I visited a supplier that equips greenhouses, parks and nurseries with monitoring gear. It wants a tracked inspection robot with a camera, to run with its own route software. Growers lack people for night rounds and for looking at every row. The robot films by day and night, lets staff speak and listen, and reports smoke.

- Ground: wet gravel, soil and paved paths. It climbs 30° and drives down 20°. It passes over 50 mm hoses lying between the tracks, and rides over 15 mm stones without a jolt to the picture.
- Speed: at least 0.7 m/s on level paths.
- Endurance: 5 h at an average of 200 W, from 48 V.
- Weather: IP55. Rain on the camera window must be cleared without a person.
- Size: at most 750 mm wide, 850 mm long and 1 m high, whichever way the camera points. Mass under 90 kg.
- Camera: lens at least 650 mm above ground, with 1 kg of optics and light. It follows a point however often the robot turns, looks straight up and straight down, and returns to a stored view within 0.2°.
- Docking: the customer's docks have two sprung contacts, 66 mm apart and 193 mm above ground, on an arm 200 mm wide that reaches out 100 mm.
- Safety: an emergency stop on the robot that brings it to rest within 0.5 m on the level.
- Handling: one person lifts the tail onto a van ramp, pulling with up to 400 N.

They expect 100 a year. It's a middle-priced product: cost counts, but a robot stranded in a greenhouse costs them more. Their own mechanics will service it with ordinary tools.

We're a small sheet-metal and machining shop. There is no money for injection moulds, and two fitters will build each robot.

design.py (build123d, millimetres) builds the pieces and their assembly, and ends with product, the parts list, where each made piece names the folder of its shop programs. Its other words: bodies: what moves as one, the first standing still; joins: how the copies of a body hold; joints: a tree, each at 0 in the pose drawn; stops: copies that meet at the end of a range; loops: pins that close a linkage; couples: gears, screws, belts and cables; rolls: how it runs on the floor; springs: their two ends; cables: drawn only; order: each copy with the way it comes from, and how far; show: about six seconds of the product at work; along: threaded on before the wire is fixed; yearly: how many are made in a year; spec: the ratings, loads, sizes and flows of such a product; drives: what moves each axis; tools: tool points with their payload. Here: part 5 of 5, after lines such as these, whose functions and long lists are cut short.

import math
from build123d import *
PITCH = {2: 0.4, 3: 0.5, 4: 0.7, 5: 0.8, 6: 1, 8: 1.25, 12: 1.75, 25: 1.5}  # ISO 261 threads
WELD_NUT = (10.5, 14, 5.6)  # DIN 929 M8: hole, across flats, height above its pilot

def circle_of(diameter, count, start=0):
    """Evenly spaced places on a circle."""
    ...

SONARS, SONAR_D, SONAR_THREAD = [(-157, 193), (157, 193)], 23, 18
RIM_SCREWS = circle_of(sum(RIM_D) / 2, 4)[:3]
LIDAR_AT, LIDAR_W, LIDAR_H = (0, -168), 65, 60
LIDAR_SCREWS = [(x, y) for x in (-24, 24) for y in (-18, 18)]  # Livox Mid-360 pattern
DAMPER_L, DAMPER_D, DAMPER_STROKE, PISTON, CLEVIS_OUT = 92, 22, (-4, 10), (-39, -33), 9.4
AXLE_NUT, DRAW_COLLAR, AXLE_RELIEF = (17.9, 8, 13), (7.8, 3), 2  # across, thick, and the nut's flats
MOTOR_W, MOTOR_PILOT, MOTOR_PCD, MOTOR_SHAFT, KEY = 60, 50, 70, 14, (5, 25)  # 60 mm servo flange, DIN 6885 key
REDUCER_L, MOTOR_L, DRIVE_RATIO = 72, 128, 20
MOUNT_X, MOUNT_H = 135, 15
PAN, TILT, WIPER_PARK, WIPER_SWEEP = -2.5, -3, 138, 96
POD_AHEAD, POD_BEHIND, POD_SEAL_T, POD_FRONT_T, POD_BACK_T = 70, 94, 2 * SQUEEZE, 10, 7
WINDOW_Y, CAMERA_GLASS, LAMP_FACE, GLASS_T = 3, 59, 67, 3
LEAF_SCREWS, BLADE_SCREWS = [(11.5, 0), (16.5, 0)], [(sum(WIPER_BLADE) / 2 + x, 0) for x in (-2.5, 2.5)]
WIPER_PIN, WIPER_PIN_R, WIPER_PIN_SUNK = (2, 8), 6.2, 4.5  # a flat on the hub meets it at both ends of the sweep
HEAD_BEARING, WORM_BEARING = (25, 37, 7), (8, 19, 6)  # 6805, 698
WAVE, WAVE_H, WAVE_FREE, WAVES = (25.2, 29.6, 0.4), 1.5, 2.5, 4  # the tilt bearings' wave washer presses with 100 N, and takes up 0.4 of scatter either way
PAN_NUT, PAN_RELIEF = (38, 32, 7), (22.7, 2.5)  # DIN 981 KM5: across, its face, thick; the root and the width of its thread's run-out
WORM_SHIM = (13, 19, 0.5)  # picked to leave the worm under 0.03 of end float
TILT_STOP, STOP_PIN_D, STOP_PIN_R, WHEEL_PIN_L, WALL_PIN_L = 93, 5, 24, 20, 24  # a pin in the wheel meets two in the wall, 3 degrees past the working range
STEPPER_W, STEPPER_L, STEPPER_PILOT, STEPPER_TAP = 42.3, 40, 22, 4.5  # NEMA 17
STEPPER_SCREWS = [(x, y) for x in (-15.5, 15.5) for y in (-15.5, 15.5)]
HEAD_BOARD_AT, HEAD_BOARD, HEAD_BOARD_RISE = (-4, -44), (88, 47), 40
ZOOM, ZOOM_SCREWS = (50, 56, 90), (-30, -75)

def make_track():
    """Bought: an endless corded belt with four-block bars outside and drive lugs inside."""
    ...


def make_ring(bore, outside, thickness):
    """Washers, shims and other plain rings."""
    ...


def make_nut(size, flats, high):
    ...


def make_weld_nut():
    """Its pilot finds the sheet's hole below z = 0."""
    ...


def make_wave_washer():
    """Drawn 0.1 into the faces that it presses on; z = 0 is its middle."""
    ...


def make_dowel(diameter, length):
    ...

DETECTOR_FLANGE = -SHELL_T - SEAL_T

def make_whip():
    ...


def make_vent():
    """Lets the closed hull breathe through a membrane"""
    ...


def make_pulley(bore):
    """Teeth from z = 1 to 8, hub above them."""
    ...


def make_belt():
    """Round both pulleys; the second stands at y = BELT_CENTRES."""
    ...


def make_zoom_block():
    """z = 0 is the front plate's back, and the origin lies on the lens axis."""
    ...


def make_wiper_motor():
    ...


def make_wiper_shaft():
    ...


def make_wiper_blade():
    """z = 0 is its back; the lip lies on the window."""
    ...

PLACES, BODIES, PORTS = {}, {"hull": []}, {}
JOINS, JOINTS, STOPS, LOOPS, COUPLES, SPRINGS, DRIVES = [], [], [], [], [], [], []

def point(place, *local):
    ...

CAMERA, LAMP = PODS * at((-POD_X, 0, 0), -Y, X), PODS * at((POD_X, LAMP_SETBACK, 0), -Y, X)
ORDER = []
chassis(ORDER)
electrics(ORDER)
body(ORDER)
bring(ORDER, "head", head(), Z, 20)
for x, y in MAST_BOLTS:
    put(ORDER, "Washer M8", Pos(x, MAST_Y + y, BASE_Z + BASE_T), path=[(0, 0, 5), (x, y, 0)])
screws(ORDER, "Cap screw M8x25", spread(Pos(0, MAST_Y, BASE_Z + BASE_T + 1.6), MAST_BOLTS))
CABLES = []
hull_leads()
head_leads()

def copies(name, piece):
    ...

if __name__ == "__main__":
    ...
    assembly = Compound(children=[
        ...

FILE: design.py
        *copies("Timing belt", make_belt()),  # Timing belt
        *copies("Track", make_track()),  # Track
        *copies("Vent", make_vent()),  # Vent
        *copies("Vent nut", make_nut(12, 17, 5)),  # Vent nut
        *copies("Wall pin", make_dowel(STOP_PIN_D, WALL_PIN_L)),  # Wall pin
        *copies("Washer M6", make_ring(6.4, 12, 1.6)),  # Washer M6
        *copies("Washer M8", make_ring(8.4, 16, 1.6)),  # Washer M8
        *copies("Wave washer", make_wave_washer()),  # Wave washer
        *copies("Weld nut", make_weld_nut()),  # Weld nut
        *copies("Wheel pin", make_dowel(STOP_PIN_D, WHEEL_PIN_L)),  # Wheel pin
        *copies("Whip antenna", make_whip()),  # Whip antenna
        *copies("Wiper blade", make_wiper_blade()),  # Wiper blade
        *copies("Wiper motor", make_wiper_motor()),  # Wiper motor
        *copies("Wiper shaft", make_wiper_shaft()),  # Wiper shaft
        *copies("Wiper stop", make_dowel(*WIPER_PIN)),  # Wiper stop
        *copies("Worm pulley", make_pulley(WORM_BEARING[0])),  # Worm pulley
        *copies("Worm shim", make_ring(*WORM_SHIM)),  # Worm shim
        *copies("Zoom block", make_zoom_block()),  # Zoom block
    ])

S235, DC01, C45, SPRING_STEEL, BRASS, BRONZE = "mild steel S235", "steel DC01", "steel C45", "spring steel", "brass C360", "phosphor bronze"
SPRING_STRIP = "stainless spring steel 301"
AL, AL_SHEET, AL_PROFILE, AL_CAST = "aluminium 6061-T6", "aluminium 5052-H32", "aluminium 6063-T6", "aluminium A356"
NYLON, POM, EPDM, FOAM, FR4 = "PA6", "acetal (POM)", "rubber EPDM", "foam", "FR4"  # the foam is closed-cell EPDM
WHITE, GREY, BLACK, DARK, ARM = "#e8eded paint", "#b7bdb4 paint", "#121318 paint", "#2a2c2c paint", "#484946 paint"
ZINC, RUBBER, WHEEL, BRIGHT, HARD_COAT = "zinc steel", "black rubber", "#242527 plastic", "stainless steel", "#8a8c86 anodised aluminium"

MADE = {
    "Hull tray": (S235, WHITE), "Hull side": (S235, WHITE), "Cross member": (S235, WHITE), "Battery stop": (S235, WHITE),
    "Side seal": (FOAM, RUBBER), "End seal": (FOAM, RUBBER), "Contact seal": (FOAM, RUBBER), "Contact holder": (POM, "black plastic"),
    "Contact plate": (BRASS, "nickel"), "Shell top": (DC01, WHITE), "Shell side": (DC01, WHITE), "Deck stiffener": (DC01, WHITE),
    "Detector rim": (AL_SHEET, WHITE), "Detector seal": (FOAM, RUBBER), "Handle pad": (S235, WHITE), "Handle": (S235, BLACK),
    "Pedestal": (DC01, WHITE), "Pedestal end": (S235, WHITE), "Entry plate": (DC01, WHITE), "Entry seal": (FOAM, "light grey rubber"),
    "Mast seal": (FOAM, RUBBER), "Spacer foot": (S235, BLACK), "Spacer top": (S235, BLACK), "Spacer drum": (S235, BLACK),
    "Spacer post": (S235, BLACK), "Battery strap": (AL_SHEET, "aluminium"), "Battery pad": (FOAM, RUBBER), "Shelf": (AL_SHEET, "aluminium"),
    "Vehicle board": (FR4, "green plastic"), "Side frame": (S235, DARK), "Frame post": (S235, DARK), "Long arm": (S235, ARM),
    "Short arm": (S235, ARM), "Arm hub": (AL, "aluminium"), "Pivot pin": (C45, ZINC), "Roller axle": (C45, ZINC),
    "Damper pin": (C45, ZINC), "Wheel axle": (C45, ZINC), "Spring pin": (C45, ZINC), "Wheel sleeve": (AL, "aluminium"),
    "Roller sleeve": (AL, "aluminium"), "Road wheel": (NYLON, WHEEL), "Roller": (NYLON, WHEEL), "Spring": (SPRING_STEEL, ZINC),
    "Crossbar": (AL, "aluminium"), "Idler cheek": (S235, DARK), "Idler": (NYLON, WHEEL), "Idler axle": (C45, ZINC),
    "Sprocket": (NYLON, WHEEL), "Drive housing": (AL, "black anodised aluminium"), "Sprocket shaft": (C45, "nickel"), "Head base": (AL_CAST, GREY),
    "Head box": (AL_PROFILE, GREY), "Box seal": (EPDM, "#6a6f69 rubber"), "Box floor": (AL, GREY), "Box lid": (AL, GREY),
    "Pan spindle": (AL, HARD_COAT), "Bearing spacer": (AL, "aluminium"), "Tilt shaft": (AL, HARD_COAT), "Lamp trunnion": (AL, HARD_COAT),
    "Worm wheel": (BRONZE, "bronze"), "Worm": (C45, "steel"), "Worm bracket": (AL, "aluminium"), "Motor plate": (AL_SHEET, "aluminium"),
    "Head board": (FR4, "green plastic"), "Camera body": (AL_PROFILE, GREY), "Lamp body": (AL_PROFILE, GREY), "Pod seal": (EPDM, RUBBER),
    "Pod back": (AL, GREY), "Camera front": (AL, GREY), "Lamp front": (AL, GREY), "Sunshade": (AL_SHEET, GREY),
    "Camera sled": (AL_SHEET, "aluminium"), "Wiper arm": (AL, "#4a4d4e anodised aluminium"), "Lamp board": (FR4, "black plastic"), "Heat plate": (AL_SHEET, "aluminium"),
    "Right side seal": (FOAM, RUBBER), "Contact bezel": (POM, "black plastic"), "Service panel": (DC01, WHITE), "Panel seal": (FOAM, RUBBER),
    "Pivot boss": (S235, DARK), "Drive spacer": (AL, "aluminium"), "Wiper spring": (SPRING_STRIP, BRIGHT), "Hull rib": (S235, WHITE),
    "Deck rib": (DC01, WHITE),
}
SCREW_STANDARDS = {"Cap": "ISO4762", "Button": "ISO7380", "Black": "ISO7380", "Sunk": "ISO10642", "Set": "ISO4026", "Hex": "ISO4017"}


def thread(male, size, start, end, pitch=None):
    return {"male": male, "d": size, "pitch": pitch or PITCH[size], "from": list(start), "to": list(end)}


def tapped_holes(size, spots, start, end):
    return [thread(False, size, (x, y, start), (x, y, end)) for x, y in spots]


def on_axis(male, size, start, end, pitch=None):
    return [thread(male, size, (0, 0, start), (0, 0, end), pitch)]


def bought(name, finish, grams=None, material=None, threads=None, **more):
    given = {"bought": name, "finish": finish, "grams": grams, "material": material, "threads": threads, **more}
    return {key: value for key, value in given.items() if value is not None}


DAMPER, REDUCER = "oil damper 96 x 14, 3000 N s/m, with clevis, eye and spring collar", "planetary reducer 60 mm, 20:1, 44 N m"
MOTOR, STEPPER = "brushless motor 60 mm, 48 V 400 W 3000 rpm, with 1.5 N m spring brake and 1024-line encoder", "hybrid stepper motor 42 x 40, 1.8 degrees, 1.7 A, 0.42 N m, D shaft"
LIDAR_NAME, DOME_NAME, SONAR_NAME = "dome lidar 360 x 59 degrees, 24 V 6.5 W, Ethernet", "satellite antenna 100 mm with sealed M12 stud", "ultrasonic sensor M18 with flange gasket, 12 V, IP67"
SLIP_RING, WIPER_MOTOR = "capsule slip ring 12.5 mm, 12 ways of 2 A", "gear motor 12 mm, 12 V 0.2 N m, with two-channel encoder and sealed M8 nose"
LIDAR_LEAD = "M12 plug, 12 pins, moulded on a lead that splits into Ethernet and a supply pair"
BUFFER = "rubber buffer mount 15 x 15 M4, stud 10 mm and tapped hole"
PULLEY_THREAD = {bore: [thread(False, 3, (bore / 2, 0, 12.5), (8, 0, 12.5))] for bore in (5, 8)}
BOUGHT = {
    "Track": bought("rubber track 100 wide, 48 links of 34, corded", "#262524 rubber", 2300, "rubber NR"),
    "Damper body": bought(DAMPER, "aluminium", 45, AL, on_axis(True, DAMPER_D, -14, -40, 1)),
    "Damper rod": bought(DAMPER, BRIGHT, 60, "steel"),
    "Damper collar": bought(DAMPER, "aluminium", 12, AL, on_axis(False, DAMPER_D, 5, -3, 1)),
    "Reducer": bought(REDUCER, "aluminium", 950, "steel", tapped_holes(5, circle_of(MOTOR_PCD, 4, 45), 0, -12) + tapped_holes(5, circle_of(MOTOR_PCD, 4, 45), -REDUCER_L, 12 - REDUCER_L)),
    "Reducer output": bought(REDUCER, "steel", 120, "steel"),
    "Reducer input": bought(REDUCER, "steel", 45, "steel"),
    "Motor": bought(MOTOR, "black paint", 1500, AL),
    "Motor rotor": bought(MOTOR, "steel", 350, "steel"),
    "Key": bought("parallel key DIN 6885 A 5 x 5 x 25", "steel", 5, C45),
    "Circlip": bought("external circlip DIN 471 25 x 1.2", "blackened steel", 2, SPRING_STEEL, flexible=True),
    "Lip seal": bought("shaft seal DIN 3760 30 x 42 x 7", RUBBER, 8, "rubber NBR"),
    "Pivot bush": bought("flanged composite bush 12 x 14 x 17", "bronze", 6, BRONZE),
    "Axle washer": bought("large washer DIN 440 M6, 6.6 x 22 x 2", BRIGHT, 5, "stainless steel 304"),
    "Washer M6": bought("ISO7089 M6", BRIGHT),
    "Worm shim": bought("shim ring DIN 988 13 x 19 x 0.5", BRIGHT, 0.6, "stainless steel 304"),
    "Pan shim": bought("precision shim 25.2 x 28.5, 0.3 to 0.7 in steps of 0.02", BRIGHT, 0.5, "stainless steel 304"),
    "Pan nut": bought("bearing lock nut DIN 981 KM5, M25 x 1.5", "steel", 28, "steel", on_axis(False, HEAD_BEARING[0], 0, PAN_NUT[2])),
    "Wave washer": bought(f"wave spring washer 25.2 x 29.6 x 0.4, {WAVE_FREE} free, 100 N at {WAVE_H}", BRIGHT, 0.6, SPRING_STRIP, flexible=True),
    "Nut M4": bought("ISO4032 M4", BRIGHT),
    "Head seal": bought("shaft seal 30 x 37 x 4, single lip without spring, greased", RUBBER, 2, "rubber NBR"),
    "Dowel": bought("ISO2338 4x20", BRIGHT),
    "Wall pin": bought("ISO2338 5x24", BRIGHT),
    "Wheel pin": bought("ISO2338 5x20", BRIGHT),
    "Wiper stop": bought("ISO2338 2x8", BRIGHT),
    "Breather": bought("pressure vent M6 with membrane and O-ring, IP67", BRIGHT, 2, "stainless steel 304", on_axis(True, 6, 0, -5)),
    "Bore circlip": bought("bore circlip DIN 472 32 x 1.2, groove 33.7 x 1.3", "blackened steel", 2.3, SPRING_STEEL, flexible=True),
    "Standoff M3": bought("STANDOFF M3x10", ZINC),
    "Standoff M4": bought("STANDOFF M4x10", ZINC),
    "Clinch nut M4": bought("CLINCH M4", ZINC),
    "Clinch nut M6": bought("CLINCH M6", ZINC),
    "Weld nut": bought("hexagon weld nut DIN 929 M8", BLACK, 5.5, "steel", on_axis(False, 8, WELD_NUT[2], -0.9)),
    "Rivet nut M3": bought("blind rivet nut M3, flat head, closed end, sheet 0.5-2", ZINC, 1, "steel", on_axis(False, 3, -3.5, -8.5)),
    "Rivet nut M4": bought("blind rivet nut M4, flat head, closed end, sheet 1.5-3.5", ZINC, 1.8, "steel", on_axis(False, 4, -4.5, -11.5)),
    "Lock nut M4": bought("ISO10511 M4", BRIGHT),
    "Sealing washer M3": bought("bonded seal M3, 3.6 x 7.5 x 1, nitrile", ZINC, 0.2, "steel"),
    "Sealing washer M4": bought("bonded seal M4, 4.5 x 7 x 1, nitrile", ZINC, 0.2, "steel"),
    "Sealing washer M5": bought("bonded seal M5, 5.7 x 9 x 1, nitrile", ZINC, 0.2, "steel"),
    "Sealing washer M6": bought("bonded seal M6, 6.7 x 11 x 1, nitrile", ZINC, 0.3, "steel"),
    "Sealing washer M8": bought("bonded seal M8, 8.7 x 14 x 1, nitrile", ZINC, 0.5, "steel"),
    "Mast shim": bought("shim ring DIN 988 9 x 15 x 1", BRIGHT, 0.9, "stainless steel 304"),
    "Vent": bought("pressure vent M12 x 1.5 with membrane and O-ring, IP67", "black plastic", 3, "PA6", on_axis(True, 12, 0, -10, 1.5)),
    "Vent nut": bought("gland nut M12 x 1.5", "black plastic", 1, "PA6", on_axis(False, 12, 0, 5, 1.5)),
    "Terminal spacer": bought("brass spacer 4.3 x 13 x 5", "brass", 5, BRASS),
    "Thermal pad": bought("insulating thermal pad 66 x 66 x 0.5, die-cut", "grey rubber", 5, "silicone"),
    "Axle nut": bought("hexagon flange nut M8, 13 across flats", ZINC, 7, "steel", on_axis(False, 8, 0, AXLE_NUT[1])),
    "Lead bush": bought("nylon cable bush for a 13 mm hole", "black plastic", 0.2, "PA6"),
    "Edge ring": bought("rubber grommet ring for a 90 mm hole", RUBBER, 7, EPDM),
    "Washer M8": bought("ISO7089 M8", BRIGHT),
    "Draw collar": bought("round threaded collar M5, 7.8 x 3", BRIGHT, 0.6, "stainless steel 304", on_axis(False, 5, 0, DRAW_COLLAR[1])),
    "Power plug": bought("polarised plug XT90, 2 contacts of 45 A", "yellow plastic", 12, "PA6 V0"),
    "Charge plug": bought("polarised plug XT60, 2 contacts of 30 A", "yellow plastic", 4, "PA6 V0"),
    "Branch plug": bought("polarised plug XT30, 2 contacts of 15 A", "yellow plastic", 2, "PA6 V0"),
    "Pole plug": bought("latching single-pole plug 60 V 60 A, touch-proof", "#c0281e plastic", 9, "PA6 V0"),
    "Computer plug": bought("latching plug of 4.2 pitch, 2 contacts of 9 A", "white plastic", 2, "PA6 V0"),
    "Supply plug": bought("latching plug of 3 pitch, 4 contacts of 5 A", "black plastic", 1.5, "PA6 V0"),
    "Coil plug": bought("latching plug of 2.5 pitch, 4 contacts of 3 A", "white plastic", 1, "PA6 V0"),
    "Safety plug": bought("latching plug of 2.5 pitch, 6 contacts of 3 A, coded for its socket", "yellow plastic", 2, "PA6 V0"),
    "Ethernet plug": bought("modular plug RJ45 with boot", "blue plastic", 3, "PC"),
    "Motor plug": bought("servo plug M17, 4 contacts of 20 A and 2 of 3 A", "nickel", 40, "zinc"),
    "Encoder plug": bought("plug M12, A-coded, 8 contacts", "black plastic", 12, "PA6"),
    "Plug": bought("signal plug M8, 6 contacts of 1.5 A, moulded on its lead", "black plastic", 3, "PA6"),
    "Antenna plug": bought("coaxial plug SMA, 50 ohm", "gold", 3, BRASS),
    "Head plug": bought("keyed push-pull plug 12 mm, 12 contacts of 3 A", "nickel", 14, BRASS),
    "Head socket": bought("keyed push-pull cable socket 12.9 mm, 12 contacts of 3 A", "nickel", 9, BRASS),
    "Camera plug": bought("keyed push-pull plug 7.5 mm, 7 contacts of 1.5 A", "nickel", 2, BRASS),
    "Pod plug": bought("keyed push-pull plug 6.5 mm, 6 contacts of 1 A", "nickel", 1.5, BRASS),
    "Terminal block": bought("two-pole distribution block 60 V 63 A with two 10 A branch fuses and one of 1 A", "grey plastic", 100, "PA6 V0"),
    "Nut M12": bought("ISO4035 M12", BRIGHT),
    "Nut M18": bought("panel nut M18 x 1", "nickel", 6, BRASS, on_axis(False, 18, 0, 4, 1)),
    "Nut M20": bought("panel nut M20 x 1", "nickel", 7, BRASS, on_axis(False, 20, 0, 4, 1)),
    "Nut M22": bought("panel nut M22 x 1.5", "nickel", 8, BRASS, on_axis(False, 22, 0, 6, 1.5)),
    "Lamp post": bought("aluminium spacer 3.4 x 10 x 10", "aluminium", 2, AL),
    "Long pillar": bought("hexagon standoff M3 x 40, male and female", "brass", 8, BRASS, on_axis(True, 3, 0, -5) + on_axis(False, 3, HEAD_BOARD_RISE, HEAD_BOARD_RISE - 6.5)),
    "Buffer stud": bought(BUFFER, ZINC, 2.9, "zinc steel", on_axis(True, 4, 0, -10)),
    "Buffer rubber": bought(BUFFER, RUBBER, 2.4, "rubber, 55 shore a", flexible=True),
    "Buffer plate": bought(BUFFER, ZINC, 2.3, "zinc steel", on_axis(False, 4, MOUNT_H, MOUNT_H - 4)),
    "Grommet": bought("slit sealing grommet for three leads, 17 mm hole", RUBBER, 1, EPDM),
    "Ring terminal": bought("ring terminal M4, 2.5 mm2", "tin", 1, "copper"),
    "Pilot ring": bought("ORING 21x1.5", RUBBER),
    "Spindle ring": bought("ORING 57x1.5", RUBBER),
    "Shaft ring": bought("ORING 26x2", RUBBER),
    "Housing ring": bought("nitrile sealing cord ring, 2 thick and 252 round", RUBBER, 1, "rubber NBR"),
    "Magnet": bought("MAGNET 4x2", "nickel"),
    "Battery": bought("lithium battery 48 V 30 Ah with protection board, thermistor and a separate charging port fused at 10 A", "#27508c plastic", 11000, "ABS"),
    "Motor driver": bought(
        "two-channel brushless motor driver 48 V 2 x 20 A with brake outputs and precharge input; isolated CAN, quick-stop input and two-channel safe torque off", "black anodised aluminium", 750, AL),
    "Computer": bought("fanless navigation computer 24 V 25 W with inertial sensor and Ethernet switch", "black anodised aluminium", 900, AL),
    "Router": bought("4G and wireless LAN router 12 V 4 W", "dark grey paint", 200, AL),
    "Satellite receiver": bought("two-antenna satellite receiver 24 V 2 W", "aluminium", 150, AL),
    "Amplifier": bought("audio amplifier 12 V 10 W with microphone input", "black anodised aluminium", 70, AL),
    "Converter 24 V": bought("isolated DC converter 48 V to 24 V 5 A, three fused outlets", "aluminium", 280, AL),
    "Converter 12 V": bought("isolated DC converter 48 V to 12 V 10 A", "aluminium", 280, AL),
    "Contactor": bought("DC contactor 48 V 50 A with mirror contact, coil 12 V", "black plastic", 150, "PBT-GF30 V0"),
    "Safety relay": bought("two-channel safety relay 12 V with cross-short detection and monitored start, 2 contacts at once and 3 after 1 s", "yellow plastic", 180, "PA6 V0"),
    "Fuse holder": bought("fuse holder with 58 V 40 A fuse", "black plastic", 35, "PBT-GF30 V0"),
    "Stop button": bought("latching emergency stop 22 mm, mushroom head, 2 NC of 3 A, IP65", "#c0281e plastic", 55, "PA6", on_axis(True, 22, 0, -12, 1.5)),
    "Main switch": bought("rotary main switch 22 mm, 48 V 40 A, IP65", "black plastic", 70, "PA6", on_axis(True, 22, 0, -12, 1.5)),
    "Charge socket": bought("circular socket GX20, 2 contacts of 10 A, with gasket and cap", "nickel", 25, "zinc", on_axis(True, 20, 0, -12, 1)),
    "Sonar": bought(SONAR_NAME, "#303234 plastic", 20, "PBT-GF30", on_axis(True, SONAR_THREAD, 0, -24, 1)),
    "Sonar face": bought(SONAR_NAME, "white plastic", 4, "ASA"),
    "Detector": bought("presence and smoke detector 12 V, flush mounting", "#e6e6ee plastic", 110, "ASA", tapped_holes(3, RIM_SCREWS, DETECTOR_FLANGE, DETECTOR_FLANGE - 5)),
    "Lidar": bought(LIDAR_NAME, "#78868a paint", 235, AL, tapped_holes(3, LIDAR_SCREWS, 0, 5) + [thread(True, 12, (0, LIDAR_W / 2, 14), (0, LIDAR_W / 2 + 8, 14), 1)]),
    "Lidar dome": bought(LIDAR_NAME, "#0c4a6e plastic", 30, "PC"),
    "Lidar plug": bought(LIDAR_LEAD, "black plastic", 15, "PA6", on_axis(False, 12, -6, 0, 1)),
    "Lidar ferrule": bought(LIDAR_LEAD, "nickel", 4, BRASS),
    "Antenna foot": bought(DOME_NAME, "white plastic", 110, AL, on_axis(True, 12, 0, -16)),
    "Antenna seal": bought(DOME_NAME, RUBBER, 6, EPDM),
    "Antenna dome": bought(DOME_NAME, "#e4e2ee plastic", 70, "ASA"),
    "Whip antenna": bought("4G whip antenna on a magnet foot", "black plastic", 30, "ABS"),
    "Air sensor": bought("clip-on wireless thermometer tag", "#b9bcc0 plastic", 3, "ASA"),
    "Speaker": bought("waterproof loudspeaker 66 mm, 4 ohm 10 W", "black plastic", 130, "ABS"),
    "Microphone": bought("waterproof electret microphone 9.7 x 5, IP67, with a screened lead", "black anodised aluminium", 1, AL),
    "Stepper": bought(STEPPER, "black paint", 272, "steel", tapped_holes(3, STEPPER_SCREWS, 0, -STEPPER_TAP)),
    "Stepper shaft": bought(STEPPER, "steel", 8, "steel"),
    "Worm pulley": bought("timing pulley GT2, 20 teeth, 6 mm belt, bore 8", "aluminium", 5, AL, PULLEY_THREAD[8]),
    "Motor pulley": bought("timing pulley GT2, 20 teeth, 6 mm belt, bore 5", "aluminium", 6, AL, PULLEY_THREAD[5]),
    "Timing belt": bought("timing belt round-tooth 2 mm, 6 wide, endless, 134 long, 67 teeth", RUBBER, 1, "rubber", flexible=True),
    "Slip ring": bought(SLIP_RING, "black plastic", 10, "PC"),
    "Slip ring rotor": bought(SLIP_RING, "black plastic", 3, "PC"),
    "Home sensor": bought("flat Hall switch with two ears and a side lead, 12 V, open collector", "black plastic", 2, "PBT-GF30"),
    "LED driver": bought("potted step-up LED driver 12 V, 350 mA at up to 24 V", "black plastic", 10, "PBT-GF30"),
    "Zoom block": bought("30x zoom network camera block 12 V 5 W", "#15191c plastic", 280, "PC", [thread(False, 3, (0, -ZOOM[1] / 2, z), (0, 6 - ZOOM[1] / 2, z)) for z in ZOOM_SCREWS]),
    "Camera window": bought("coated window glass 59 x 3", "#2f4650 glass", 20, "glass"),
    "Lamp window": bought("window glass 67 x 2", "clear", 18, "glass"),
    "Lens holder": bought("holder 67 mm for seven LED lenses", "#23232b plastic", 5, "PC"),
    "Lens": bought("LED collimator lens 19.5 mm, 10 degrees", "#d9d6ea plastic", 2, "acrylic"),
    "Wiper motor": bought(WIPER_MOTOR, "steel", 22, "steel", on_axis(True, 8, 0, POD_FRONT_T)),
    "Wiper shaft": bought(WIPER_MOTOR, BRIGHT, 3, "stainless steel 304"),
    "Wiper blade": bought("wiper blade 50 mm on its carrier", RUBBER, 3, "rubber EPDM", tapped_holes(2, BLADE_SCREWS, 0, -3.5)),
}
for name in PLACES:
    words = name.split()
    if words[1:2] == ["screw"]:
        BOUGHT[name] = bought(f"{SCREW_STANDARDS[words[0]]} {words[2]}", "blackened steel" if words[0] == "Black" else BRIGHT)
    elif words[0] in ("Inner", "Outer"):
        BOUGHT[name] = bought(f"BEARING {words[2]}", "steel" if words[0] == "Inner" else "blackened steel")

PIECES = {name: {"folder": name.lower().replace(" ", "_"), "material": material, "finish": finish} for name, (material, finish) in MADE.items()}
PIECES["Wiper spring"]["flexible"] = True

product = {
    "name": "Tracked inspection robot",
    "yearly": 100,
    "pieces": {**PIECES, **BOUGHT},
    "bodies": BODIES,
    "joins": JOINS,
    "joints": JOINTS,
    "stops": STOPS,
    "loops": LOOPS,
    "couples": COUPLES,
    "springs": SPRINGS,
    "drives": DRIVES,
    "tools": [{"on": "Camera front-1", "at": point(CAMERA, 0, WINDOW_Y, POD_AHEAD + POD_SEAL_T + POD_FRONT_T), "payload_kg": 1}],
    "rolls": {"along": [0, -1, 0], "wheels": [["right wheel 2 left half", "Road wheel-3"], ["left wheel 2 left half", "Road wheel-9"]], "driven_by": "right wheel 2 left half"},
    "cables": CABLES,
    "order": ORDER,
    "show": [
        {"move": {"right track": 360, "left track": 360}, "seconds": 1.2, "steady": True},
        {"move": {"pan": -60, "tilt": 35}, "seconds": 1},
        {"light": True, "seconds": 0.3},
        {"move": {"pan": 60, "tilt": -45}, "seconds": 2},
        {"move": {"pan": 0, "tilt": 0, "wiper": -WIPER_SWEEP}, "seconds": 1.2},
        {"move": {"wiper": 0}, "seconds": 0.6},
    ],
    "spec": {
        "grams": 70000,
        "size": [656, 751, 817], "volts": 48, "watts": 200, "ip": 55, "run_hours": 5,
        "loads": [{"on": "Handle-1", "newtons": 400, "way": [0, 0, 1]}],  # the tail is lifted by it
    },
}
